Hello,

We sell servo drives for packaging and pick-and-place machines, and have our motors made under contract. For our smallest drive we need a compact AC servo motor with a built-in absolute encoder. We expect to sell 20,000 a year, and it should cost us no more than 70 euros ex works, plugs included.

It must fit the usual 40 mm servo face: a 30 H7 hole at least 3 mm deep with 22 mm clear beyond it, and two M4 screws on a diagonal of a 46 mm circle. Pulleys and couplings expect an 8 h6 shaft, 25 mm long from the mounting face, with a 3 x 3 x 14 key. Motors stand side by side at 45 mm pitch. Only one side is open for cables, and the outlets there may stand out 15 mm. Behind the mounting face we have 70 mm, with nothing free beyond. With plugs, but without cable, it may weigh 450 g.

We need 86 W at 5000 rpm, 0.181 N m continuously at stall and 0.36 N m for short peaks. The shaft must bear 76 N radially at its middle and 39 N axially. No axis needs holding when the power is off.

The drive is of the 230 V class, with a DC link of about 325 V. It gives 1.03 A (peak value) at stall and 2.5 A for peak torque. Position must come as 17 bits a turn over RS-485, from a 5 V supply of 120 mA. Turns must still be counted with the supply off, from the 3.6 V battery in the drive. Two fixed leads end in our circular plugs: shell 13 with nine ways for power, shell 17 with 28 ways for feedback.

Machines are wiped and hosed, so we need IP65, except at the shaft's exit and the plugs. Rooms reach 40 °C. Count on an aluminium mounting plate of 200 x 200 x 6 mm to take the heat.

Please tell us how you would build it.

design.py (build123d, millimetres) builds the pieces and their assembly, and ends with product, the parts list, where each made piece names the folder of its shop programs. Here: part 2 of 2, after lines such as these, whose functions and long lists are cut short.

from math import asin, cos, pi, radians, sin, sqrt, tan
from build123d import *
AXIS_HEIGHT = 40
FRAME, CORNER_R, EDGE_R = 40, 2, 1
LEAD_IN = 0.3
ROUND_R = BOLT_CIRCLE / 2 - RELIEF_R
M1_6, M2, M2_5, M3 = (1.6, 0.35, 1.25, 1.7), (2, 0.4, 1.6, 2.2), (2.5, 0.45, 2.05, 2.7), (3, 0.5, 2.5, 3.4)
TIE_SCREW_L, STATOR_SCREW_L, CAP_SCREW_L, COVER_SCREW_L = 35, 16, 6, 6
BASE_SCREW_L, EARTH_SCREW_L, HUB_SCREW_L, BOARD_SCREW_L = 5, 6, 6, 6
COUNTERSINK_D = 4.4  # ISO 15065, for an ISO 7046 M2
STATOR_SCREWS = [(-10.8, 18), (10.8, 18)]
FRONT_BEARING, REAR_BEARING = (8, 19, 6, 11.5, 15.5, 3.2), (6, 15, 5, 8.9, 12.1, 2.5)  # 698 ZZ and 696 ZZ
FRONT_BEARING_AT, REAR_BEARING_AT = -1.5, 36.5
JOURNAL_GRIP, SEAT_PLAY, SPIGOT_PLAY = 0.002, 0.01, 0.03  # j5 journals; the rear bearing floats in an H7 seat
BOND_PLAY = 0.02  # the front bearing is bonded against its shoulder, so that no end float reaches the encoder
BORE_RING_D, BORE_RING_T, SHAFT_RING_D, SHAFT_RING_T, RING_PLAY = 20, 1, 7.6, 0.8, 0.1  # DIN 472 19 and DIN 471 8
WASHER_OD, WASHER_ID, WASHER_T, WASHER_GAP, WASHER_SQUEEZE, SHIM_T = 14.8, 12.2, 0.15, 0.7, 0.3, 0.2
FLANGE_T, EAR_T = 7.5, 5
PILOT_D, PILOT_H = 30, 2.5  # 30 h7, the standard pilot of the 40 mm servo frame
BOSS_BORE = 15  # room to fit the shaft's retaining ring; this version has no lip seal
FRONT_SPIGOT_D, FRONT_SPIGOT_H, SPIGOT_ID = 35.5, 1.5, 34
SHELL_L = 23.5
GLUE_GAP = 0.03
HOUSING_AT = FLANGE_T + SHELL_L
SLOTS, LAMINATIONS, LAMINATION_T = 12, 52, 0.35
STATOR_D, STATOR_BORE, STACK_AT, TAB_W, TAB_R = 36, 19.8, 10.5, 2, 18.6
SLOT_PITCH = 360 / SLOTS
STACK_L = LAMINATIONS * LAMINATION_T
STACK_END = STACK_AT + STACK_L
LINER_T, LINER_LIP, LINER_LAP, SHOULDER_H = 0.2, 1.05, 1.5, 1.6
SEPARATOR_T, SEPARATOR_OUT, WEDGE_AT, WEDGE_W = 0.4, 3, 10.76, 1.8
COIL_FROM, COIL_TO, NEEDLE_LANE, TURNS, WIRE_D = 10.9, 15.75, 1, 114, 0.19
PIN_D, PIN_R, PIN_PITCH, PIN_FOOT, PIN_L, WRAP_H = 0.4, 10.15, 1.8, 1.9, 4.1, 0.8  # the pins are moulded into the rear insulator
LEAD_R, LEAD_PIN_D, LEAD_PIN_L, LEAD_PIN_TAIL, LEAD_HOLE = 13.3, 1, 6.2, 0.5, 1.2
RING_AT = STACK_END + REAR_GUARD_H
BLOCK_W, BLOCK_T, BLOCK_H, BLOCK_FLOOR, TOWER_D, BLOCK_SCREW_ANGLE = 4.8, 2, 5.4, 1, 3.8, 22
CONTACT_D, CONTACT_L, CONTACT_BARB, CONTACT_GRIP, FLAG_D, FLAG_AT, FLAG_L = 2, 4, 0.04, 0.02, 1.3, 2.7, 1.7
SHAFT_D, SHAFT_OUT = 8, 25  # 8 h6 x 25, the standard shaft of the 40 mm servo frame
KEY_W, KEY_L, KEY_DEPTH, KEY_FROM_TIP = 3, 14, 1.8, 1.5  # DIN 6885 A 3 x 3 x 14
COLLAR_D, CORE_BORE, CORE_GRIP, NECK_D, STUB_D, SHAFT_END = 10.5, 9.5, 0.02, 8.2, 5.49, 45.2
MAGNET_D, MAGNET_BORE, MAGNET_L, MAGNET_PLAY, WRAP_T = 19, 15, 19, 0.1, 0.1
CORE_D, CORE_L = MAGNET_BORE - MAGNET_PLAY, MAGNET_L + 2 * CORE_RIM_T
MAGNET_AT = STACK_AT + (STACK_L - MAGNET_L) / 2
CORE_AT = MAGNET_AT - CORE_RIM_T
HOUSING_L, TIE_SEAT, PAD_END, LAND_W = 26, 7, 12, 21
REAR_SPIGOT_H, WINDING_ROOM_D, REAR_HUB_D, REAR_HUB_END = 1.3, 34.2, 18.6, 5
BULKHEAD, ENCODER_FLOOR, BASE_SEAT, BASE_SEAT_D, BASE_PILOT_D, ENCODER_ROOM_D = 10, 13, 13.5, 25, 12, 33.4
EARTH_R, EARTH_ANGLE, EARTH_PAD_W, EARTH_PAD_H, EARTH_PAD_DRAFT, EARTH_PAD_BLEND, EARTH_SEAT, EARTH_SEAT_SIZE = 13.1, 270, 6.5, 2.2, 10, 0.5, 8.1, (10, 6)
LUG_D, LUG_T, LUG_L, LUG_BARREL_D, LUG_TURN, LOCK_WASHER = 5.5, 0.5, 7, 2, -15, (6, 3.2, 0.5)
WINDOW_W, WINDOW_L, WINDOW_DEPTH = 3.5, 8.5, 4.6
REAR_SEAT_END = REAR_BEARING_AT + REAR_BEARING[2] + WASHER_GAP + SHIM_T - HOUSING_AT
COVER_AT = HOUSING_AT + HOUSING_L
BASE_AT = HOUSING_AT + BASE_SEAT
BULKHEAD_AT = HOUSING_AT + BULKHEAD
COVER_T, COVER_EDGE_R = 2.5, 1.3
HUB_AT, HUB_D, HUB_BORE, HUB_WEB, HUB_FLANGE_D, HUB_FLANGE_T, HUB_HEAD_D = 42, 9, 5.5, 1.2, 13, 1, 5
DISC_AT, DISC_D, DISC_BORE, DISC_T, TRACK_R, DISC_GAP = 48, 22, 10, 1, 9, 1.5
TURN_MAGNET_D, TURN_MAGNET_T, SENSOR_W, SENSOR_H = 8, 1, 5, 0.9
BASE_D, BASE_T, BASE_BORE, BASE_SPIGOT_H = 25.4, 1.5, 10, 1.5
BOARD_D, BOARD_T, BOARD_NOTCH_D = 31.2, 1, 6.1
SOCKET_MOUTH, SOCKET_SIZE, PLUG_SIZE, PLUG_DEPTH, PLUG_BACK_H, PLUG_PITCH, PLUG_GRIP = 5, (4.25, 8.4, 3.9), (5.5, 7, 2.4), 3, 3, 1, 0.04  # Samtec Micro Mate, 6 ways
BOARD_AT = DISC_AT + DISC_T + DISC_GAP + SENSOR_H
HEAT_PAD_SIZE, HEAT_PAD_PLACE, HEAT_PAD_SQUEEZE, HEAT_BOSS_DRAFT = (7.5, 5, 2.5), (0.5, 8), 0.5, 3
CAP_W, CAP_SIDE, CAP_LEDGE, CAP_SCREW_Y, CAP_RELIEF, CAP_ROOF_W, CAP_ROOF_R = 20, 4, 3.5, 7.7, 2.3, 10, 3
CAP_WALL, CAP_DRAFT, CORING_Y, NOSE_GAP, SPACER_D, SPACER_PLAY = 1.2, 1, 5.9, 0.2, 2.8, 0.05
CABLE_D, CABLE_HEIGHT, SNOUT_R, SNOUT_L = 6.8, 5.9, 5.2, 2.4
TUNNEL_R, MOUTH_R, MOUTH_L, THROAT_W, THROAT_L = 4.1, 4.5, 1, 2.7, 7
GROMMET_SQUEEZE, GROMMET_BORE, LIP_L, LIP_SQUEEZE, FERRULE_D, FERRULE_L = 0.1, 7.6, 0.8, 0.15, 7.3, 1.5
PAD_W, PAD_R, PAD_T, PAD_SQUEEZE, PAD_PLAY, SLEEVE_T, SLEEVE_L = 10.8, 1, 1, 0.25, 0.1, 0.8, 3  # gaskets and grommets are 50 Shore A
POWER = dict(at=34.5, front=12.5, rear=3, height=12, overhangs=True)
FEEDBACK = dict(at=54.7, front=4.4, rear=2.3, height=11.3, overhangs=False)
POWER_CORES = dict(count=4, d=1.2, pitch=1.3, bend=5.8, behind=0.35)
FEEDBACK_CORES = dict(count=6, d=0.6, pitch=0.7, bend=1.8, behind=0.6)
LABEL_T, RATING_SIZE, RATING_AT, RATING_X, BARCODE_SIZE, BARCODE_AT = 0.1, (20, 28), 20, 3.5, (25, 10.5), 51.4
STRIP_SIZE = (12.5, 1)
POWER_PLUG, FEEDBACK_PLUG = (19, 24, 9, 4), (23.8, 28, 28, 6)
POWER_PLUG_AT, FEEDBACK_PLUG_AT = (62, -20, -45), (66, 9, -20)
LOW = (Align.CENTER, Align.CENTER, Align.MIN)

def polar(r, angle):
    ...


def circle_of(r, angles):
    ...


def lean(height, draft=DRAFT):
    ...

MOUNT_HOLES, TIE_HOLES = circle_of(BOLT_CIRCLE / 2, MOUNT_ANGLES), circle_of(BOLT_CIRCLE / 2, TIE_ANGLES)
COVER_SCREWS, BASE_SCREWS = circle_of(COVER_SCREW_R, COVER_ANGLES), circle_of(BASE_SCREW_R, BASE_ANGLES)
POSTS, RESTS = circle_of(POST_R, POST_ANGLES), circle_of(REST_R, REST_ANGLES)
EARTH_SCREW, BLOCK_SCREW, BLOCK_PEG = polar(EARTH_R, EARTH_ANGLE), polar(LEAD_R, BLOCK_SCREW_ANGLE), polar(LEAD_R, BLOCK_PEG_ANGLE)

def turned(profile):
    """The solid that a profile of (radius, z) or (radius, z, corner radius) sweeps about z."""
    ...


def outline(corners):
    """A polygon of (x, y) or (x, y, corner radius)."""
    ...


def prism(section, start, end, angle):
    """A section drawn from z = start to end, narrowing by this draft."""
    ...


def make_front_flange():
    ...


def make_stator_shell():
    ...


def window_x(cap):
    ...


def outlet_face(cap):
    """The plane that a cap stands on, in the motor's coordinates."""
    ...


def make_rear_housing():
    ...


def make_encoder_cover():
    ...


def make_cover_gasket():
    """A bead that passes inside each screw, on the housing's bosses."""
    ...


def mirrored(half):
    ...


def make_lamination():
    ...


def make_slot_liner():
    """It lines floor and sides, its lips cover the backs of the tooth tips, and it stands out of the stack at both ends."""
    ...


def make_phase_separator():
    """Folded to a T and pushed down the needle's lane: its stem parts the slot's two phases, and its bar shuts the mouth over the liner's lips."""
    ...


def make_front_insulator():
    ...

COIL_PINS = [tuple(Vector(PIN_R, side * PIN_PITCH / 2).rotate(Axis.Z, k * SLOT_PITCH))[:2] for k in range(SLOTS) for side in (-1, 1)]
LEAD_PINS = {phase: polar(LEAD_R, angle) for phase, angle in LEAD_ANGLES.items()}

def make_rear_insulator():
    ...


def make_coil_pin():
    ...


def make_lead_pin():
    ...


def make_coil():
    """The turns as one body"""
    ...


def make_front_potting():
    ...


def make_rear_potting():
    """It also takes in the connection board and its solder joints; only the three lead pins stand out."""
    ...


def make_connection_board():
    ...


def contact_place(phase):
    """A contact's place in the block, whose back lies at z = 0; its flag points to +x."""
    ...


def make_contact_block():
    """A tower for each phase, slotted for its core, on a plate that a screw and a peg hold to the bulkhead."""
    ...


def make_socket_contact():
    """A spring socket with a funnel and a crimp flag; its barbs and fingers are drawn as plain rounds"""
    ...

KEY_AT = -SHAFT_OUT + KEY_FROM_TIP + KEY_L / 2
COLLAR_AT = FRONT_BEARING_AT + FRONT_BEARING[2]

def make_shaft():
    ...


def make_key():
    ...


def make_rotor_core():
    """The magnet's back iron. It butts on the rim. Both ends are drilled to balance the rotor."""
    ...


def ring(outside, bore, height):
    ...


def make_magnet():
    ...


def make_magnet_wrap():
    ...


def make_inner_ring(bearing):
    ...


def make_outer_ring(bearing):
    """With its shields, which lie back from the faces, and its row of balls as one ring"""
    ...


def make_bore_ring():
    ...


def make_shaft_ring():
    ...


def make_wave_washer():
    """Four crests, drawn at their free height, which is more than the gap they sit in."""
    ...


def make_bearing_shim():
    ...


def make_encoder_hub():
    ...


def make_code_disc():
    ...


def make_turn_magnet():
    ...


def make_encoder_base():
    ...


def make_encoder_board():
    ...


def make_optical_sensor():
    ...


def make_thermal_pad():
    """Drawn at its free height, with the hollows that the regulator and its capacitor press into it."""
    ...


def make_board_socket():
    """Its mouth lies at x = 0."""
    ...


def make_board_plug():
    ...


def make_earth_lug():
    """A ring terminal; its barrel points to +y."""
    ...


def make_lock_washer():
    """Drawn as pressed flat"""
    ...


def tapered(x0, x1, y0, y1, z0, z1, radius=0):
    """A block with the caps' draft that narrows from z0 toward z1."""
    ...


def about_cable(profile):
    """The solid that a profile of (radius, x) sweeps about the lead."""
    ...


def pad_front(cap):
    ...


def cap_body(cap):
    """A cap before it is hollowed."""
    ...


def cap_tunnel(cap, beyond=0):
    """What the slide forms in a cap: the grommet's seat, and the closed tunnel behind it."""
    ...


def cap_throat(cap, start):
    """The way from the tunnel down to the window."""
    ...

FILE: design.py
def cap_hollow(cap):
    """What the core forms in a cap: the throat and the gasket's seat round it, which lies between the screws."""
    front, height, half, seat = -cap["front"], cap["height"], PAD_W / 2 + PAD_PLAY, PAD_T - PAD_SQUEEZE
    with BuildPart() as hollow:
        add(prism(outline(mirrored([(pad_front(cap), half, PAD_R), (cap["rear"] + 1, half)])), seat, 0, -5))
        add(cap_throat(cap, seat))
        if cap["overhangs"]:
            # the nose stands clear of the shell, so that the cap seats on the housing's land alone; its shoulders are cored
            add(prism(outline(mirrored([(front - 1, CAP_W / 2 + 1), (pad_front(cap) + PAD_PLAY, CAP_W / 2 + 1)])), 0, NOSE_GAP, 5))
            y, top = CAP_W / 2 - CAP_WALL - 0.2, CABLE_HEIGHT + 0.4
            for side in (1, -1):
                with BuildPart(mode=Mode.PRIVATE) as shoulder:
                    with BuildSketch(Plane.YZ.offset(front)):
                        add(outline([(0, 0), (side * y, 0), (side * y, CAP_SIDE - 0.4), (side * (CORING_Y + 1.1), top), (0, top)]))
                    extrude(amount=cap["front"])
                    add(tapered(front + CAP_WALL, pad_front(cap) - CAP_WALL, *sorted((side * CORING_Y, side * y)), 0, height), mode=Mode.INTERSECT)
                add(shoulder.part)
    return hollow.part


def outlet_cap(cap):
    with BuildPart() as part:
        add(cap_body(cap))
        add(cap_tunnel(cap), mode=Mode.SUBTRACT)
        add(cap_hollow(cap), mode=Mode.SUBTRACT)
        with Locations((0, CAP_SCREW_Y), (0, -CAP_SCREW_Y)):
            Hole((SPACER_D + SPACER_PLAY) / 2)
    return part.part


def make_power_cap():
    return outlet_cap(POWER)


def make_feedback_cap():
    return outlet_cap(FEEDBACK)


def make_cap_spacer():
    """It takes the screw's preload off the plastic."""
    return ring(SPACER_D, M2[3], CAP_LEDGE)


def make_outlet_gasket():
    """A frame round the window, with a sleeve that lines it."""
    with BuildPart() as part:
        with BuildSketch():
            RectangleRounded(WINDOW_W + 2 * CAP_WALL, PAD_W, PAD_R)
        extrude(amount=PAD_T)
        with BuildSketch():
            SlotOverall(WINDOW_L, WINDOW_W, rotation=90)
        extrude(amount=-SLEEVE_L)
        with BuildSketch(Plane.XY.offset(PAD_T)):
            SlotOverall(WINDOW_L - 2 * SLEEVE_T, WINDOW_W - 2 * SLEEVE_T, rotation=90)
        extrude(amount=-PAD_T - SLEEVE_L, mode=Mode.SUBTRACT)
    return part.part


def make_cable_grommet():
    """The cap's mouth lies at z = 0. The lip is drawn free, tight on the jacket; resin fills the bore behind it."""
    lip, bore, spigot = CABLE_D / 2 - LIP_SQUEEZE, GROMMET_BORE / 2, MOUTH_R + GROMMET_SQUEEZE
    with BuildPart() as part:
        add(turned([(lip, -SNOUT_L), (SNOUT_R, -SNOUT_L, 0.8), (SNOUT_R, 0), (spigot, 0), (spigot, MOUTH_L - 0.2), (spigot - 0.2, MOUTH_L), (bore, MOUTH_L),
                    (bore, LIP_L - SNOUT_L), (lip, LIP_L - SNOUT_L)]))
    return part.part


def make_ferrule():
    """Crimped on the jacket's end, it locks the lead in the resin."""
    return ring(FERRULE_D, CABLE_D, FERRULE_L)


def core_x(cap, cores):
    return window_x(cap) + cores["behind"]


def jacket_x(cap, cores):
    return core_x(cap, cores) - cores["bend"]


def make_potting(cap, cores):
    """Resin poured in through the throat, up to the grommet's lip. It holds 4 mm of jacket or more, the ferrule and the bent cores, and takes the lead's pull."""
    front, x, end = -cap["front"], core_x(cap, cores), jacket_x(cap, cores)
    lip, seat, jacket = front - SNOUT_L + LIP_L, front + MOUTH_L, CABLE_D / 2
    with BuildPart() as part:
        add(cap_tunnel(cap))
        add(cap_throat(cap, PAD_T - PAD_SQUEEZE))
        split(bisect_by=Plane.YZ.offset(seat))
        split(bisect_by=Plane.XY.offset(PAD_T + 0.2))
        add(about_cable([(0, lip), (GROMMET_BORE / 2, lip), (GROMMET_BORE / 2, seat), (0, seat)]))
        add(about_cable([(0, lip), (jacket, lip), (jacket, end - FERRULE_L), (FERRULE_D / 2, end - FERRULE_L), (FERRULE_D / 2, end), (0, end)]), mode=Mode.SUBTRACT)
        with BuildLine(Plane.XZ) as way:
            FilletPolyline((-cap["front"], CABLE_HEIGHT), (x, CABLE_HEIGHT), (x, -SLEEVE_L), radius=cores["bend"])
        with BuildSketch(Plane.YZ.offset(-cap["front"])):
            with Locations((0, CABLE_HEIGHT)):
                SlotOverall(cores["count"] * cores["pitch"], cores["pitch"])
        sweep(path=way.wire(), mode=Mode.SUBTRACT)
    return part.part


def make_rating_label():
    with BuildPart() as part:
        with BuildSketch(Plane.XZ):
            RectangleRounded(*RATING_SIZE, 0.6)
        extrude(amount=-LABEL_T)
    return part.part


BARCODE_R = ROUND_R - lean(BARCODE_AT - HOUSING_AT)


def curved_label(size, middle, corner):
    """A label on the round housing, so far behind the barcode label's middle."""
    width, length = size
    radius = lambda z: BARCODE_R - lean(z)
    with BuildPart() as part:
        add(turned([(radius(-PAD_END), -PAD_END), (radius(-PAD_END) + LABEL_T, -PAD_END), (radius(PAD_END) + LABEL_T, PAD_END), (radius(PAD_END), PAD_END)]))
        with BuildSketch(Plane.XZ):
            with Locations((0, middle)):
                RectangleRounded(2 * BARCODE_R * sin(width / 2 / BARCODE_R), length, corner)
        extrude(amount=-FRAME, mode=Mode.INTERSECT)
    return part.part


def make_barcode_label():
    return curved_label(BARCODE_SIZE, 0, 1.8)


def make_encoder_label():
    """Only the strip that stands out from under the barcode label"""
    return curved_label(STRIP_SIZE, -(BARCODE_SIZE[1] + STRIP_SIZE[1]) / 2, 0.3)


def make_circular_plug(plug):
    """A circular plastic plug with its cable clamp; the cable enters at z = 0."""
    thread, grip, ways, fitted = plug
    t, g, neck = thread / 2, grip / 2, CABLE_D / 2 + 3
    places = [p for count, r in {9: ((1, 0), (8, 4.6)), 28: ((4, 2), (9, 4.8), (15, 7.6))}[ways] for p in circle_of(r, [360 * k / count for k in range(count)])]
    with BuildPart() as part:
        add(turned([(0, 8), (CABLE_D / 2, 8), (CABLE_D / 2, 0), (neck, 0), (neck, 8), (g - 1.5, 24), (g - 0.8, 24), (g - 0.8, 35), (t - 1, 35), (t - 1, 42), (t + 1.5, 42), (t + 1.5, 45),
                    (t, 45), (t, 58), (t - 0.6, 58.6), (t - 1.8, 58.6), (t - 1.8, 47), (0, 47)]))
        # ribs to grip, and the clamp's saddle
        with BuildSketch(Plane.XY.offset(24)):
            with PolarLocations(g - 0.8, 12):
                Rectangle(1.6, 2)
        extrude(amount=11)
        with BuildSketch(Plane.XY.offset(1)):
            RectangleRounded(7, 2 * neck + 8, 1)
            Circle(CABLE_D / 2 + 1, mode=Mode.SUBTRACT)
        extrude(amount=6)
        with Locations(*[(x, y, 47) for x, y in places[:fitted]]):
            Cylinder(0.55, 7, align=LOW)
        with Locations(*[(x, y, 47) for x, y in places[fitted:]]):
            Hole(0.85, 4)
    return part.part


def shank(d, length):
    return turned([(0, 0), (d / 2, 0), (d / 2, 0.12 * d - length), (0.38 * d, -length), (0, -length)])


def make_cap_screw(d, length, head, key, knurls=0):
    with BuildPart() as part:
        Cylinder(head / 2, d, align=LOW)
        chamfer(part.edges().group_by(Axis.Z)[-1], 0.09 * d)
        if knurls:
            with BuildSketch(Plane.XY.offset(0.4)):
                with PolarLocations(head / 2, knurls, 180 / knurls):
                    Rectangle(0.22, 0.22, rotation=45)
            extrude(amount=d, mode=Mode.SUBTRACT)
        with BuildSketch(Plane.XY.offset(d)):
            RegularPolygon(key / 2, 6, major_radius=False)
        extrude(amount=-0.55 * d, mode=Mode.SUBTRACT)
        add(shank(d, length))
    return part.part


def make_pan_screw(d, length, head, height, pointed=False):
    with BuildPart() as part:
        add(turned([(0, 0), (head / 2, 0), (head / 2, height, 0.6 * height), (0, height)]))
        with BuildSketch(Plane.XY.offset(height)):
            Rectangle(0.55 * head, 0.25 * d)
            Rectangle(0.25 * d, 0.55 * head)
        extrude(amount=-0.6 * height, mode=Mode.SUBTRACT)
        add(turned([(0, 0), (d / 2, 0), (d / 2, 0.8 * d - length), (0.1 * d, -length), (0, -length)]) if pointed else shank(d, length))
    return part.part


def make_countersunk_screw(d, length, head):
    """Its length includes the head, whose top lies at z = 0."""
    with BuildPart() as part:
        add(turned([(0, 0), (head / 2, 0), (head / 2, (head - COUNTERSINK_D) / 2), (d / 2, (d - COUNTERSINK_D) / 2), (0, (d - COUNTERSINK_D) / 2)]))
        add(shank(d, length))
        with BuildSketch():
            Rectangle(0.5 * head, 0.25 * d)
            Rectangle(0.25 * d, 0.5 * head)
        extrude(amount=-0.45 * d, mode=Mode.SUBTRACT)
    return part.part


MOTOR = Plane((0, 0, AXIS_HEIGHT), x_dir=(0, 1, 0), z_dir=(1, 0, 0)).location
FLIP = Rot(180, 0, 0)
PLUG_AT = BOARD_AT + BOARD_T + SOCKET_SIZE[2] / 2
EARTH_LUG = Rot(0, 0, EARTH_ANGLE) * Pos(EARTH_R, 0, HOUSING_AT + EARTH_SEAT) * Rot(0, 0, LUG_TURN) * FLIP


def at(station, xy=(0, 0), turn=0):
    return MOTOR * Pos(*xy, station) * Rot(0, 0, turn)


def on_cap(cap):
    return MOTOR * outlet_face(cap).location


def on_lead(cap, x):
    return on_cap(cap) * Pos(x, 0, CABLE_HEIGHT) * Rot(0, 90, 0)


def on_floor(plug, place):
    x, y, heading = place
    return Plane((x, y, plug[1] / 2), x_dir=(0, 0, 1), z_dir=(*polar(1, heading), 0)).location


def point(x, y, station):
    return [station, x, AXIS_HEIGHT + y]


def cable(d, finish, *stops):
    """A cable through (place, direction), both in the motor's coordinates."""
    return {"d": d, "finish": finish, "through": [["frame", point(*p), [w[2], w[0], w[1]]] for p, w in stops]}


COIL_CENTRE = (-12, 0)
POWER_COIL = [(51, 31), (59, 25), (77, 13), (70, 4), (55, 4), (56, 4), (60, 5), (56, 13),
              (44, 18), (43, 15), (50, 6), (48, 4), (40, 4), (39, 4), (39, 5), (38, 14),
              (37, 22), (42, 22), (55, 13), (52, 10), (44, 10), (43, 12)]
FEEDBACK_COIL = [(50, 23), (52, 23), (71, 17), (66, 10), (51, 10), (51, 10), (53, 4), (52, 6),
                 (49, 8), (54, 6), (58, 4), (57, 4), (48, 4), (46, 4), (46, 5), (45, 11),
                 (42, 10), (50, 12), (62, 12), (58, 14), (49, 17), (51, 17)]


def lead(cap, cores, way_out, coil, plug, place):
    """A lead from inside its cap, round the coil, into its plug."""
    mouth = cap["at"] - cap["front"] - SNOUT_L
    laps = [Vector(*COIL_CENTRE, z) + Vector(polar(r, 270 - 45 * k)) for k, (r, z) in enumerate(coil)]
    inlet, heading = on_floor(plug, place).position, Vector(polar(1, place[2]))
    start = [Vector(point(-FRAME / 2 - CABLE_HEIGHT, 0, station)) for station in (cap["at"] + jacket_x(cap, cores), mouth)]
    path = [*start, *map(Vector, way_out), *laps, inlet, inlet + heading * 8]
    ways = [Vector(-1, 0, 0)] * 2 + [(path[k + 1] - path[k]).normalized() + (path[k] - path[k - 1]).normalized() for k in range(2, len(path) - 2)] + [heading] * 2
    return {"d": CABLE_D, "finish": "black rubber", "through": [["frame", list(p), list(w.normalized())] for p, w in zip(path, ways)]}


def through_cap(cap, cores, k):
    """A core's stops from the jacket's end to the inner end of the window's sleeve."""
    x, y, z = -FRAME / 2 - CABLE_HEIGHT, cores["pitch"] * ((cores["count"] - 1) / 2 - k), cap["at"] + core_x(cap, cores)
    return ((x, y, z - cores["bend"]), (0, 0, 1)), ((x + cores["bend"], y, z), (1, 0, 0)), ((SLEEVE_L - FRAME / 2 - 0.2, y, z), (1, 0, 0))


# The power cores lie round the bearing's hub: (radius, angle, station, heading), from the window to their terminals
CORE_WAYS = {"U": [(14.4, 163, 35, 66), (13.4, 138, 36.7, 40)],
             "V": [(13.1, 164, 35.3, 62), (11.2, 139, 37.3, 36), (10.5, 113, 38.3, 23)],
             "W": [(11.9, 165, 35.9, 58), (10.5, 139, 36.3, 43), (10.5, 110, 36.6, 20), (10.5, 83, 37.2, -7)],
             "earth": [(14.4, 197, 35.1, -66), (13.6, 218, 36.6, -46)]}


def power_cores():
    flags = [Pos(0, 0, BULKHEAD_AT) * contact_place(phase) * Pos(FLAG_L, 0, -FLAG_AT) for phase in LEAD_PINS]
    barrel = EARTH_LUG * Pos(0, LUG_L, LUG_BARREL_D / 2 + 0.1) * Rot(0, 0, 90)
    cores = []
    for k, (colour, way, end) in enumerate(zip(("red", "white", "black", "#7ab52a"), CORE_WAYS.values(), (*flags, barrel))):
        stops = [((*polar(r, angle), z), (*polar(1, heading), 0.2)) for r, angle, z, heading in way]
        cores.append(cable(POWER_CORES["d"], f"{colour} plastic", *through_cap(POWER, POWER_CORES, k), *stops, (tuple(end.position), tuple(end.position - (end * Pos(1, 0, 0)).position))))
    return cores


def feedback_cores():
    """They bow across the board, with the slack to lift the plug out of the room."""
    back, bow = SOCKET_MOUTH + PLUG_DEPTH - PLUG_SIZE[0], 3.5
    return [cable(FEEDBACK_CORES["d"], f"{colour} plastic", *through_cap(FEEDBACK, FEEDBACK_CORES, k), (((back - ENCODER_ROOM_D / 2) / 2, PLUG_PITCH * (2.5 - k) + bow, PLUG_AT + 1), (1, 0, 0)),
                  ((back, PLUG_PITCH * (2.5 - k), PLUG_AT), (1, 0, 0))) for k, colour in enumerate(("red", "black", "blue", "white", "orange", "grey"))]


def copies(name, count):
    return [f"{name}-{k + 1}" for k in range(count)]


if __name__ == "__main__":
    lamination, slot_liner, separator, coil = make_lamination(), make_slot_liner(), make_phase_separator(), make_coil()
    coil_pin, lead_pin, contact = make_coil_pin(), make_lead_pin(), make_socket_contact()
    grommet, ferrule, spacer, gasket = make_cable_grommet(), make_ferrule(), make_cap_spacer(), make_outlet_gasket()
    tie_screw, stator_screw = make_cap_screw(3, TIE_SCREW_L, 5.5, 2.5, knurls=30), make_pan_screw(1.6, STATOR_SCREW_L, 3.2, 1.3)
    cap_screw, base_screw, cover_screw = make_pan_screw(2, CAP_SCREW_L, 4, 1.6), make_pan_screw(2, BASE_SCREW_L, 4, 1.6), make_countersunk_screw(2, COVER_SCREW_L, 3.8)
    board_screw = make_pan_screw(2, BOARD_SCREW_L, 3.8, 1.66, pointed=True)
    OUTLETS = ((POWER, POWER_CORES), (FEEDBACK, FEEDBACK_CORES))

    assembly = Compound(children=[
        at(0) * make_front_flange(),  # Front flange-1
        at(FLANGE_T) * make_stator_shell(),  # Stator shell-1
        at(HOUSING_AT) * make_rear_housing(),  # Rear housing-1
        at(COVER_AT) * make_encoder_cover(),  # Encoder cover-1
        at(COVER_AT) * make_cover_gasket(),  # Cover gasket-1
        *[at(STACK_AT + k * LAMINATION_T) * lamination for k in range(LAMINATIONS)],  # Stator lamination
        *[at(STACK_AT - LINER_LAP, turn=(k + 0.5) * SLOT_PITCH) * slot_liner for k in range(SLOTS)],  # Slot liner
        *[at(STACK_AT - SEPARATOR_OUT, turn=(k + 0.5) * SLOT_PITCH) * separator for k in range(SLOTS)],  # Phase separator
        at(STACK_AT) * FLIP * make_front_insulator(),  # Front insulator-1
        at(STACK_END) * make_rear_insulator(),  # Rear insulator-1
        *[at(STACK_AT + STACK_L / 2, turn=k * SLOT_PITCH) * coil for k in range(SLOTS)],  # Stator coil
        *[at(STACK_END + PIN_FOOT, xy) * coil_pin for xy in COIL_PINS],  # Coil pin
        at(RING_AT) * make_connection_board(),  # Connection board-1
        *[at(RING_AT - LEAD_PIN_TAIL, xy) * lead_pin for xy in LEAD_PINS.values()],  # Lead pin
        at(STACK_AT) * FLIP * make_front_potting(),  # Front stator potting-1
        at(STACK_END) * make_rear_potting(),  # Rear stator potting-1
        at(BULKHEAD_AT) * make_contact_block(),  # Contact block-1
        *[at(BULKHEAD_AT) * contact_place(phase) * contact for phase in LEAD_PINS],  # Socket contact
        at(0) * make_shaft(),  # Shaft-1
        at(KEY_AT, (0, SHAFT_D / 2 - KEY_DEPTH)) * make_key(),  # Key-1
        at(CORE_AT) * make_rotor_core(),  # Rotor core-1
        at(MAGNET_AT) * make_magnet(),  # Rotor magnet-1
        at(MAGNET_AT) * make_magnet_wrap(),  # Magnet wrap-1
        at(FRONT_BEARING_AT) * make_inner_ring(FRONT_BEARING),  # Front bearing inner ring-1
        at(FRONT_BEARING_AT) * make_outer_ring(FRONT_BEARING),  # Front bearing outer ring-1
        at(REAR_BEARING_AT) * make_inner_ring(REAR_BEARING),  # Rear bearing inner ring-1
        at(REAR_BEARING_AT) * make_outer_ring(REAR_BEARING),  # Rear bearing outer ring-1
        at(COLLAR_AT) * make_bore_ring(),  # Bore retaining ring-1
        at(FRONT_BEARING_AT - SHAFT_RING_T) * make_shaft_ring(),  # Shaft retaining ring-1
        at(REAR_BEARING_AT + REAR_BEARING[2] - WASHER_SQUEEZE / 2) * make_wave_washer(),  # Wave washer-1
        at(HOUSING_AT + REAR_SEAT_END - SHIM_T) * make_bearing_shim(),  # Bearing shim-1
        at(HUB_AT) * make_encoder_hub(),  # Encoder hub-1
        at(DISC_AT) * make_code_disc(),  # Code disc-1
        at(DISC_AT + DISC_T - TURN_MAGNET_T) * make_turn_magnet(),  # Turn count magnet-1
        at(SHAFT_END + HUB_WEB) * make_cap_screw(2.5, HUB_SCREW_L, 4.5, 2),  # Hub screw, thread lock-1
        at(BASE_AT) * make_encoder_base(),  # Encoder base-1
        at(BOARD_AT) * make_encoder_board(),  # Encoder board-1
        at(BOARD_AT - SENSOR_H, (TRACK_R, 0)) * make_optical_sensor(),  # Optical sensor-1
        at(BOARD_AT + BOARD_T, (SOCKET_MOUTH, 0)) * make_board_socket(),  # Board socket-1
        at(PLUG_AT, (SOCKET_MOUTH, 0)) * make_board_plug(),  # Board plug-1
        at(BOARD_AT + BOARD_T, HEAT_PAD_PLACE) * make_thermal_pad(),  # Thermal pad-1
        MOTOR * EARTH_LUG * make_earth_lug(),  # Earth lug-1
        MOTOR * EARTH_LUG * Pos(0, 0, LUG_T) * make_lock_washer(),  # Earth lock washer-1
        on_cap(POWER) * Pos(window_x(POWER), 0) * gasket,  # Power gasket-1
        on_cap(POWER) * make_power_cap(),  # Power cap-1
        on_cap(FEEDBACK) * Pos(window_x(FEEDBACK), 0) * gasket,  # Feedback gasket-1
        on_cap(FEEDBACK) * make_feedback_cap(),  # Feedback cap-1
        *[on_lead(cap, -cap["front"]) * grommet for cap, _ in OUTLETS],  # Cable grommet
        *[on_lead(cap, jacket_x(cap, cores) - FERRULE_L) * ferrule for cap, cores in OUTLETS],  # Jacket ferrule
        *[on_cap(cap) * Pos(0, side * CAP_SCREW_Y) * spacer for cap, _ in OUTLETS for side in (1, -1)],  # Cap spacer
        on_cap(POWER) * make_potting(POWER, POWER_CORES),  # Power cap potting-1
        on_cap(FEEDBACK) * make_potting(FEEDBACK, FEEDBACK_CORES),  # Feedback cap potting-1
        *[at(HOUSING_AT + TIE_SEAT, xy) * tie_screw for xy in TIE_HOLES],  # Tie screw, thread lock
        *[at(HOUSING_AT + PAD_END, xy) * stator_screw for xy in STATOR_SCREWS],  # Stator screw, thread lock
        *[at(COVER_AT + COVER_T, xy) * cover_screw for xy in COVER_SCREWS],  # Cover screw, thread lock
        *[on_cap(cap) * Pos(0, side * CAP_SCREW_Y, CAP_LEDGE) * cap_screw for cap in (POWER, FEEDBACK) for side in (1, -1)],  # Cap screw, thread lock
        *[at(BASE_AT + BASE_T, xy) * base_screw for xy in BASE_SCREWS],  # Base screw, thread lock
        at(BULKHEAD_AT - BLOCK_T, BLOCK_SCREW) * FLIP * base_screw,  # Block screw, thread lock-1
        MOTOR * EARTH_LUG * Pos(0, 0, LUG_T + LOCK_WASHER[2]) * make_pan_screw(3, EARTH_SCREW_L, 5.6, 2.4),  # Earth screw-1
        *[at(BOARD_AT + BOARD_T, xy) * board_screw for xy in POSTS],  # Board screw
        at(RATING_AT, (RATING_X, FRAME / 2)) * make_rating_label(),  # Rating label-1
        at(BARCODE_AT) * make_barcode_label(),  # Barcode label-1
        at(BARCODE_AT) * make_encoder_label(),  # Encoder label-1
        on_floor(POWER_PLUG, POWER_PLUG_AT) * make_circular_plug(POWER_PLUG),  # Power plug-1
        on_floor(FEEDBACK_PLUG, FEEDBACK_PLUG_AT) * make_circular_plug(FEEDBACK_PLUG),  # Feedback plug-1
    ])

    STACK, LINERS, SEPARATORS, COILS = copies("Stator lamination", LAMINATIONS), copies("Slot liner", SLOTS), copies("Phase separator", SLOTS), copies("Stator coil", SLOTS)
    PINS, LEADS, CONTACTS = copies("Coil pin", 2 * SLOTS), copies("Lead pin", 3), copies("Socket contact", 3)
    SPACERS, CAP_SCREWS = copies("Cap spacer", 4), copies("Cap screw, thread lock", 4)
    FORE, AFT, SIDE, UP = [-1, 0, 0], [1, 0, 0], [0, -1, 0], [0, 0, 1]

    def put(names, way, travel):
        return {"put": [names] if isinstance(names, str) else names, "from": way, "travel": travel}

    product = {
        "name": "Compact AC servo motor, 40 mm frame, 86 W, with absolute encoder",
        "yearly": 20000,
        "pieces": {
            "Front flange": {"folder": "front_flange", "material": "aluminium A380", "finish": "aluminium"},
            "Stator shell": {"folder": "stator_shell", "material": "aluminium 6063-T6", "finish": "#232327 paint"},
            "Rear housing": {"folder": "rear_housing", "material": "aluminium A380", "finish": "aluminium"},
            "Encoder cover": {"folder": "encoder_cover", "material": "aluminium A380", "finish": "aluminium"},
            "Cover gasket": {"folder": "cover_gasket", "material": "rubber NBR", "finish": "black rubber"},
            "Stator lamination": {"folder": "stator_lamination", "material": "electrical steel M270-35A", "finish": "steel"},
            "Slot liner": {"bought": f"DMD polyester slot insulation {LINER_T} mm, class F, creased", "material": "PET", "finish": "white plastic", "grams": 0.1},
            "Phase separator": {"bought": f"DMD polyester slot insulation {LINER_T} mm, class F, folded to a T", "material": "PET", "finish": "white plastic", "grams": 0.07},
            "Front insulator": {"folder": "front_insulator", "material": "PPS-GF40", "finish": "#e6e0cc plastic"},  # both insulators bear the class F winding's 155 C; PPS is V0 by nature
            "Rear insulator": {"folder": "rear_insulator", "material": "PPS-GF40", "finish": "#e6e0cc plastic"},
            "Stator coil": {"bought": f"enamelled copper winding wire {WIRE_D} mm, grade 2, class F, {TURNS} turns", "material": "copper", "finish": "copper", "grams": 1.65},
            "Coil pin": {"bought": f"bobbin terminal pin {PIN_D} x {PIN_L}, tinned brass", "material": "brass", "finish": "tin", "grams": 0.004},
            "Connection board": {"folder": "connection_board", "material": "FR4", "finish": "green plastic"},
            "Lead pin": {"bought": f"solder pin {LEAD_PIN_D} x {LEAD_PIN_L}, gold-plated brass", "material": "brass", "finish": "gold", "grams": 0.04},
            "Front stator potting": {"bought": "filled epoxy potting resin, class F", "material": "epoxy", "finish": "#3a3733 plastic", "grams": 1.4},  # each with half of what fills the needle's lanes
            "Rear stator potting": {"bought": "filled epoxy potting resin, class F", "material": "epoxy", "finish": "#3a3733 plastic", "grams": 2.6},
            "Contact block": {"folder": "contact_block", "material": "PBT-GF30 V0", "finish": "#e6e0cc plastic"},
            "Socket contact": {"bought": "crimp flag socket contact for a 1 mm pin, gold plated, 5 A, 125 C", "material": "phosphor bronze", "finish": "gold", "grams": 0.07},
            "Shaft": {"folder": "shaft", "material": "steel C45", "finish": "steel"},
            "Key": {"bought": "parallel key DIN 6885 A 3x3x14", "material": "steel C45", "finish": "steel", "grams": 0.9},
            "Rotor core": {"folder": "rotor_core", "material": "free-cutting steel 11SMnPb30", "finish": "steel"},

            "Rotor magnet": {"bought": f"radial NdFeB ring magnet N40SH, epoxy coated, {MAGNET_D} x {MAGNET_BORE} x {MAGNET_L}, 8 poles", "material": "NdFeB", "finish": "dark grey paint", "grams": 15.3},
            "Magnet wrap": {"bought": "aramid banding tape 0.1 mm with epoxy", "material": "aramid", "finish": "#c9a93c plastic", "grams": 0.2},
            "Front bearing inner ring": {"bought": "BEARING 698"},  # both bearings with C3 clearance, of which the journals take 0.01 at most
            "Front bearing outer ring": {"bought": "BEARING 698"},
            "Rear bearing inner ring": {"bought": "BEARING 696"},
            "Rear bearing outer ring": {"bought": "BEARING 696"},
            "Bore retaining ring": {"bought": "circlip DIN 472 19x1", "material": "spring steel", "finish": "blackened steel", "grams": 0.8, "flexible": True},
            "Shaft retaining ring": {"bought": "circlip DIN 471 8x0.8", "material": "spring steel", "finish": "blackened steel", "grams": 0.2, "flexible": True},
            "Wave washer": {"bought": "wave spring washer 12.2 x 14.8 x 0.15, bearing preload 14 N", "material": "spring steel", "finish": "blackened steel", "grams": 0.065, "flexible": True},
            "Bearing shim": {"bought": "shim ring 12 x 14.8 x 0.2, picked to set the preload", "material": "spring steel", "finish": "steel", "grams": 0.1},
            "Encoder hub": {"folder": "encoder_hub", "material": "aluminium 6061-T6", "finish": "aluminium"},
            "Code disc": {"bought": "glass encoder disc 22 x 10 x 1, reflective 17-bit absolute code", "material": "glass", "finish": "clear", "grams": 0.8},
            "Turn count magnet": {"bought": "bonded NdFeB ring magnet 8 x 5 x 1, two poles", "material": "NdFeB", "finish": "dark grey plastic", "grams": 0.2},
            "Encoder base": {"folder": "encoder_base", "material": "PPS-GF40", "finish": "black plastic"},
            "Encoder board": {"folder": "encoder_board", "material": "FR4", "finish": "green plastic"},
            "Optical sensor": {"bought": "reflective optical absolute encoder chip with lamp and photodiode array, 17 bit, QFN 5 x 5, 125 C", "material": "epoxy", "finish": "black plastic", "grams": 0.1},
            "Board socket": {"bought": "Samtec T1M-06-F-SH-L latching socket, 6 ways, gold contacts, 125 C", "material": "LCP", "finish": "#e6e0cc plastic", "grams": 0.2},
            "Board plug": {"bought": "Samtec ISS1-06-L keyed latching plug, 6 ways, gold contacts, 125 C", "material": "PA66", "finish": "white plastic", "grams": 0.1},
            "Thermal pad": {"bought": "thermal pad {} x {} x {}, silicone-free putty sheet, self-adhesive, insulating, 6 W/mK, 125 C".format(*HEAT_PAD_SIZE), "material": "rubber ACM", "finish": "grey rubber", "grams": 0.3},
            "Earth lug": {"bought": "crimp ring terminal M3, tinned copper", "material": "copper", "finish": "tin", "grams": 0.2},
            "Earth lock washer": {"bought": "toothed lock washer DIN 6797 A 3.2", "material": "spring steel", "finish": "zinc steel", "grams": 0.05},
            "Power gasket": {"folder": "outlet_gasket", "material": "rubber NBR", "finish": "black rubber"},
            "Power cap": {"folder": "power_cap", "material": "PBT-GF30 V0", "finish": "black plastic"},
            "Cable grommet": {"folder": "cable_grommet", "material": "rubber NBR", "finish": "black rubber"},
            "Feedback gasket": {"folder": "outlet_gasket", "material": "rubber NBR", "finish": "black rubber"},
            "Feedback cap": {"folder": "feedback_cap", "material": "PBT-GF30 V0", "finish": "black plastic"},
            "Jacket ferrule": {"bought": f"crimp ferrule {CABLE_D} x {FERRULE_D} x {FERRULE_L}, tinned copper", "material": "copper", "finish": "tin", "grams": 0.07},
            "Cap spacer": {"bought": f"spacer sleeve {M2[3]} x {SPACER_D} x {CAP_LEDGE}, stainless", "material": "stainless steel 304", "finish": "steel", "grams": 0.07},
            "Power cap potting": {"bought": "two-part epoxy potting resin", "material": "epoxy", "finish": "black plastic", "grams": 0.55},
            "Feedback cap potting": {"bought": "two-part epoxy potting resin", "material": "epoxy", "finish": "black plastic", "grams": 0.25},
            "Tie screw, thread lock": {"bought": f"ISO4762 M3x{TIE_SCREW_L}", "finish": "zinc steel"},
            "Stator screw, thread lock": {"bought": f"ISO7045 M1.6x{STATOR_SCREW_L}", "finish": "zinc steel"},
            "Cover screw, thread lock": {"bought": f"countersunk screw ISO 7046 M2x{COVER_SCREW_L}", "material": "steel", "finish": "zinc steel", "grams": 0.18,
                                         "threads": [{"male": True, "d": M2[0], "pitch": M2[1], "from": [0, 0, (M2[0] - COUNTERSINK_D) / 2], "to": [0, 0, -COVER_SCREW_L]}]},
            "Cap screw, thread lock": {"bought": f"ISO7045 M2x{CAP_SCREW_L}", "finish": "zinc steel"},
            "Base screw, thread lock": {"bought": f"ISO7045 M2x{BASE_SCREW_L}", "finish": "zinc steel"},
            "Block screw, thread lock": {"bought": f"ISO7045 M2x{BASE_SCREW_L}", "finish": "zinc steel"},
            "Earth screw": {"bought": f"ISO7045 M3x{EARTH_SCREW_L}", "finish": "zinc steel"},
            "Hub screw, thread lock": {"bought": f"ISO4762 M2.5x{HUB_SCREW_L}", "finish": "zinc steel"},
            "Board screw": {"bought": f"TAPPING 2x{BOARD_SCREW_L}", "finish": "zinc steel"},
            "Rating label": {"bought": "self-adhesive silver polyester label 28 x 20", "material": "PET", "finish": "#c6d3e2 plastic", "grams": 0.08},
            "Barcode label": {"bought": "self-adhesive white polyester label 25 x 10.5", "material": "PET", "finish": "#e4e7ea plastic", "grams": 0.04},
            "Encoder label": {"bought": "self-adhesive white polyester label 12.5 wide", "material": "PET", "finish": "#eef1f8 plastic", "grams": 0.01},
            "Power plug": {"bought": "circular plastic plug, shell 13, 9 ways, 600 V 13 A, with cable clamp", "material": "PA6", "finish": "black plastic", "grams": 19},
            "Feedback plug": {"bought": "circular plastic plug, shell 17, 28 ways, with cable clamp", "material": "PA6", "finish": "black plastic", "grams": 26},
        },
        "bodies": {
            "frame": ["Front flange-1", "Stator shell-1", "Rear housing-1"],
            "rotor": ["Shaft-1", "Key-1", "Rotor core-1", "Rotor magnet-1", "Magnet wrap-1", "Front bearing inner ring-1", "Rear bearing inner ring-1", "Shaft retaining ring-1",
                      "Encoder hub-1", "Code disc-1", "Turn count magnet-1", "Hub screw, thread lock-1"],
        },
        "joins": [
            # Epoxy cured at 120 C, so that the shell grips the stack at every running temperature
            *[[sheet, "Stator shell-1", "glue"] for sheet in STACK],
            *[[a, b, "glue"] for a, b in zip(STACK, STACK[1:])],
            *[["Rear insulator-1", post, "overmould"] for post in PINS],
            *[[post, COILS[k // 2], "solder"] for k, post in enumerate(PINS)],
            *[[post, "Connection board-1", "solder"] for post in (*PINS, *LEADS)],
            # The potting resin bonds coils, insulators and stack into one
            *[[f"{end} stator potting-1", held, "glue"] for end in ("Front", "Rear") for held in (f"{end} insulator-1", *COILS)],
            ["Front insulator-1", STACK[0], "glue"],
            ["Rear insulator-1", STACK[-1], "glue"],
            *[[strip, "Rear stator potting-1", "glue"] for strip in SEPARATORS],
            *[[socket, "Contact block-1", "press"] for socket in CONTACTS],
            ["Rotor core-1", "Shaft-1", "press"],
            ["Key-1", "Shaft-1", "press"],  # h9 in a P9 keyway, drawn size on size
            ["Rotor magnet-1", "Rotor core-1", "glue"],  # toughened epoxy, in a gap that lets the core grow
            ["Magnet wrap-1", "Rotor magnet-1", "glue"],
            ["Front bearing inner ring-1", "Shaft-1", "press"],
            ["Rear bearing inner ring-1", "Shaft-1", "press"],
            ["Front bearing outer ring-1", "Front flange-1", "glue"],
            ["Bore retaining ring-1", "Front flange-1", "snap"],
            ["Shaft retaining ring-1", "Shaft-1", "snap"],
            ["Code disc-1", "Encoder hub-1", "glue"],  # elastic adhesive, cured once the track runs true within 0.003 on the motor's own bearings
            ["Turn count magnet-1", "Encoder hub-1", "glue"],
            ["Optical sensor-1", "Encoder board-1", "solder"],
            ["Board socket-1", "Encoder board-1", "solder"],
            ["Board plug-1", "Board socket-1", "press"],  # it latches, and the latch isn't drawn
            ["Thermal pad-1", "Encoder board-1", "glue"],  # by its own adhesive face
            ["Power cap potting-1", "Power cap-1", "glue"],  # the resin bonds to cap, jacket and cores as it cures
            ["Feedback cap potting-1", "Feedback cap-1", "glue"],
            ["Jacket ferrule-1", "Power cap potting-1", "glue"],
            ["Jacket ferrule-2", "Feedback cap potting-1", "glue"],
            ["Cable grommet-1", "Power cap potting-1", "glue"],
            ["Cable grommet-2", "Feedback cap potting-1", "glue"],
            ["Rating label-1", "Stator shell-1", "glue"],
            ["Barcode label-1", "Rear housing-1", "glue"],
            ["Encoder label-1", "Rear housing-1", "glue"],
        ],
        "joints": [{"name": "shaft", "type": "hinge", "on": "frame", "moves": "rotor", "at": point(0, 0, 0), "axis": AFT}],
        "drives": [{"joint": "shaft", "by": ["Stator coil-1", "Rotor magnet-1"], "rated": 0.181, "peak": 0.36, "speed": 30000, "brake": False}],
        "tools": [{"on": "Shaft-1", "at": point(0, 0, -SHAFT_OUT / 2), "payload_kg": 7.7}],
        # Motor rail: three phases from the servo drive, 230 V class, 1.03 A peak at stall and 2.5 A at peak torque, by the power lead
        #   (red U, white V, black W to the contact block and the connection board's lead pins; green-yellow earth to the M3 terminal on the rear housing).
        #   The drive holds the fuses, the current limit and the winding's thermal model.
        # Encoder rail: 5 V, 120 mA at most, from the drive, by the feedback lead (red, black) to the encoder board, which feeds the optical chip and its lamp.
        # Backup rail: 3.6 V, under 0.1 mA from the lithium cell at the drive, by the feedback lead (orange), for the turn counter; the board measures it and warns at 3.1 V.
        # Position goes to the drive on an RS-485 pair (blue, white); grey is the shield. There is no brake; the drive's stop circuit takes the torque off.
        # The cores are insulated with ETFE for 150 C (power 0.34 mm2 and 600 V, feedback 0.05 mm2), as the power cores lie on the winding's resin; the jackets are PVC for 105 C.
        # The leads end at the circular plugs' clamps
        "cables": [
            lead(POWER, POWER_CORES, [(9.5, -35, 39)], POWER_COIL, POWER_PLUG, POWER_PLUG_AT),
            lead(FEEDBACK, FEEDBACK_CORES, [(37.5, -35, 39), (19, -48, 33)], FEEDBACK_COIL, FEEDBACK_PLUG, FEEDBACK_PLUG_AT),
            *power_cores(), *feedback_cores(),
        ],
        # Each lead is potted into its cap first. Its cores, with their contacts crimped on, go through the window as the cap is put on, and then into their block or plug.
        # Both spigot joints take liquid sealant, which isn't drawn
        "order": [
            {"group": "pin ring", "steps": [{"put": ["Rear insulator-1"]}, put(PINS, AFT, 4)]},
            {"group": "link board", "steps": [{"put": ["Connection board-1"]}, put(LEADS, AFT, 3)]},
            {"group": "stator", "steps": [
                {"put": STACK[:1]}, *[put(sheet, AFT, 3) for sheet in STACK[1:]],
                put("Front insulator-1", FORE, 5), put(LINERS, AFT, 24), put("@pin ring", AFT, 5),
                *[{"put": [winding], "in_place": "wound"} for winding in COILS], put(SEPARATORS, FORE, 28), put("@link board", AFT, 5),
                {"put": ["Rear stator potting-1"], "in_place": "poured"}, {"put": ["Front stator potting-1"], "in_place": "poured"}]},
            {"group": "rotor", "steps": [
                {"put": ["Shaft-1"]}, put("Rotor core-1", AFT, 38), put("Rotor magnet-1", AFT, 38),
                {"put": ["Magnet wrap-1"], "in_place": "wound"}, put(["Rear bearing inner ring-1", "Rear bearing outer ring-1"], AFT, 14)]},
            {"group": "front end", "steps": [
                {"put": ["Front flange-1"]}, put(["Front bearing inner ring-1", "Front bearing outer ring-1"], AFT, 12), put("Bore retaining ring-1", AFT, 6),
                put("@rotor", AFT, 36), put("Shaft retaining ring-1", FORE, 26)]},
            *[{"group": f"{name.lower()} outlet", "steps": [{"put": [f"{name} cap-1"]}, put(f"Jacket ferrule-{k}", FORE, 10), put(f"Cable grommet-{k}", FORE, 4),
                                                            {"put": [f"{name} cap potting-1"], "in_place": "poured"}]} for k, name in enumerate(("Power", "Feedback"), 1)],
            # The power lead is wired and earthed while the rear housing lies open on the bench
            {"group": "rear end", "steps": [
                {"put": ["Rear housing-1"]}, put("Power gasket-1", SIDE, 5), put("@power outlet", SIDE, 8), put(SPACERS[:2], SIDE, 14), put(CAP_SCREWS[:2], SIDE, 18),  # 0.15 N m
                put("Contact block-1", FORE, 15), put("Block screw, thread lock-1", FORE, 15), put(CONTACTS, FORE, 13),
                put("Earth lug-1", FORE, 11), put("Earth lock washer-1", FORE, 11), put("Earth screw-1", FORE, 16),  # dry, 0.6 N m
                put("Bearing shim-1", FORE, 14), put("Wave washer-1", FORE, 14)]},
            {"group": "reader", "steps": [{"put": ["Encoder board-1"]}, put("Optical sensor-1", FORE, 3), put("Board socket-1", AFT, 3)]},
            {"put": ["Stator shell-1"]},
            put("@stator", AFT, 28),
            put("@rear end", AFT, 22),  # the contacts slide onto the lead pins
            put(copies("Stator screw, thread lock", 2), AFT, 32),
            put("@front end", FORE, 46),
            put(copies("Tie screw, thread lock", 2), AFT, 56),
            put("Encoder base-1", AFT, 18),
            put(copies("Base screw, thread lock", 2), AFT, 20),
            put("Encoder hub-1", AFT, 17),
            put("Hub screw, thread lock-1", AFT, 20),
            put("Turn count magnet-1", AFT, 11),
            put("Code disc-1", AFT, 11),  # centred under a camera while the shaft turns
            put("@reader", AFT, 11),
            put(copies("Board screw", 2), AFT, 14),
            put("Feedback gasket-1", SIDE, 5),
            put("@feedback outlet", SIDE, 8),
            put(SPACERS[2:], SIDE, 14),
            put(CAP_SCREWS[2:], SIDE, 18),
            {"put": ["Board plug-1"], "path": [[0, -PLUG_DEPTH - 0.3, 0], [8, 0, 0]]},
            put("Thermal pad-1", AFT, 7),
            put("Cover gasket-1", AFT, 4),
            put("Encoder cover-1", AFT, 7),
            put(copies("Cover screw, thread lock", 3), AFT, 10),
            put("Encoder label-1", UP, 8),
            put(["Rating label-1", "Barcode label-1"], UP, 8),
            put("Key-1", UP, 20),
            put(["Power plug-1", "Feedback plug-1"], AFT, 30),
        ],
        "show": [{"move": {"shaft": 90}, "seconds": 0.7}, {"move": {"shaft": 180}, "seconds": 0.7}, {"move": {"shaft": -180}, "seconds": 1.4}, {"move": {"shaft": 1440}, "seconds": 3.2, "steady": True}],
        # Seats, spigots, journals and the core's fit are drawn in the middle of their bands
        "tolerances": {
            "Front flange": {"general": "ISO 2768-mK", "datums": [[PILOT_D / 2 + 2, 0, 0], [PILOT_D / 2, 0, -PILOT_H / 2]], "features": [
                {"at": [PILOT_D / 2, 0, -PILOT_H / 2], "size": "h7", "ra": 0.8},
                {"at": [(FRONT_BEARING[1] + BOND_PLAY) / 2, 0, COLLAR_AT - 2], "size": "JS7", "position": 0.03, "ra": 0.8},
                {"at": [(FRONT_SPIGOT_D - SPIGOT_PLAY) / 2, 0, FLANGE_T + LEAD_IN], "size": "js7", "position": 0.03},
                {"at": [FRAME / 2 - 1, 0, FLANGE_T], "place": 0.03},
                {"at": [BOSS_BORE / 2 + 1, 0, FRONT_BEARING_AT], "place": 0.03}]},
            "Stator shell": {"general": "ISO 2768-mK", "datums": [[FRAME / 2 - 1, 0, SHELL_L], [(STATOR_D + GLUE_GAP) / 2, 0, SHELL_L / 2]], "features": [
                {"at": [(STATOR_D + GLUE_GAP) / 2, 0, SHELL_L / 2], "size": "JS7"},
                {"at": [FRONT_SPIGOT_D / 2, 0, FRONT_SPIGOT_H], "size": "JS7", "position": 0.02},
                {"at": [FRAME / 2 - 1, 0, 0], "place": 0.03},
                {"at": [(FRONT_SPIGOT_D + STATOR_D) / 4, 0, STACK_AT - FLANGE_T], "place": 0.05}]},
            "Stator lamination": {"general": "ISO 2768-fH", "features": [{"at": [STATOR_D / 2, 0, LAMINATION_T / 2], "size": [-0.07, 0]},
                                                                         {"at": [STATOR_BORE / 2, 0, LAMINATION_T / 2], "size": "H10", "position": 0.07}]},
            "Rear housing": {"general": "ISO 2768-mK", "datums": [[FRAME / 2 - 1, 0, 0], [STATOR_D / 2, 0, -REAR_SPIGOT_H / 2]], "features": [
                {"at": [(STATOR_D + GLUE_GAP - SPIGOT_PLAY) / 2, 0, -REAR_SPIGOT_H / 2], "size": "js7"},
                {"at": [(REAR_BEARING[1] + SEAT_PLAY) / 2, 0, REAR_SEAT_END - 2], "size": "JS7", "position": 0.03, "ra": 0.8},
                {"at": [BASE_PILOT_D / 2, 0, BASE_SEAT - 1], "size": "H8", "position": 0.03},
                {"at": [BASE_PILOT_D / 2 + 1, 0, REAR_SEAT_END], "place": 0.03},
                {"at": [BASE_PILOT_D / 2 + 2, 0, BASE_SEAT], "place": 0.05}]},
            "Rotor core": {"general": "ISO 2768-fH", "features": [{"at": [CORE_BORE / 2, 0, CORE_L / 2], "size": "JS6", "ra": 0.8},
                                                                  {"at": [CORE_D / 2, 0, CORE_L / 2], "size": "js8", "position": 0.03}]},
            "Shaft": {"general": "ISO 2768-fH", "datums": [[COLLAR_D / 2 - 0.5, 0, COLLAR_AT], [(FRONT_BEARING[0] + JOURNAL_GRIP) / 2, 0, COLLAR_AT - 2]], "features": [
                {"at": [(CORE_BORE + CORE_GRIP) / 2, 0, CORE_AT + CORE_L / 2], "size": "js5", "ra": 0.4},
                {"at": [SHAFT_D / 2, 0, KEY_AT], "size": "h6", "position": 0.02, "ra": 0.8},
                {"at": [(FRONT_BEARING[0] + JOURNAL_GRIP) / 2, 0, COLLAR_AT - 2], "size": "js5", "ra": 0.4},
                {"at": [(REAR_BEARING[0] + JOURNAL_GRIP) / 2, 0, REAR_BEARING_AT + 2], "size": "js5", "ra": 0.4},
                {"at": [STUB_D / 2, 0, SHAFT_END - 2], "size": "h5", "ra": 0.4},
                {"at": [NECK_D / 2 - 0.5, 0, REAR_BEARING_AT], "place": 0.05},
                {"at": [STUB_D / 2 - 1, 0, SHAFT_END], "place": 0.05}]},
            "Encoder hub": {"general": "ISO 2768-fH", "datums": [[HUB_BORE / 2 - 1, 0, SHAFT_END - HUB_AT], [HUB_BORE / 2, 0, 1.5]], "features": [
                {"at": [HUB_BORE / 2, 0, 1.5], "size": "H7"},
                {"at": [HUB_FLANGE_D / 2 - 1, 0, DISC_AT - HUB_AT], "place": 0.03}]},
        },
        "stands": False,
        "mounted": ["Front flange-1"],
        "spec": {
            "grams": 385,
            "volts": 230, "watts": 86, "rpm": 5000,  # the drive's mains class, and the output at the shaft
            "ip": 65,  # but for the shaft's exit and the plugs
            "celsius": [-10, 100], "ambient": 100,  # the frame, and so the air shut in round the encoder board, at the rated torque on a 200 x 200 x 6 aluminium plate in a room of 40 C
            "mates": [["Front flange-1", "PCD 46"]],
            "loads": [{"on": "Shaft-1", "newtons": 76, "way": [0, 0, -1], "at": point(0, 0, -SHAFT_OUT / 2)},
                      {"on": "Shaft-1", "newtons": 39, "way": AFT, "at": point(0, 0, -SHAFT_OUT)},
                      {"joint": "shaft", "newton_metres": 0.36}],
        },
    }
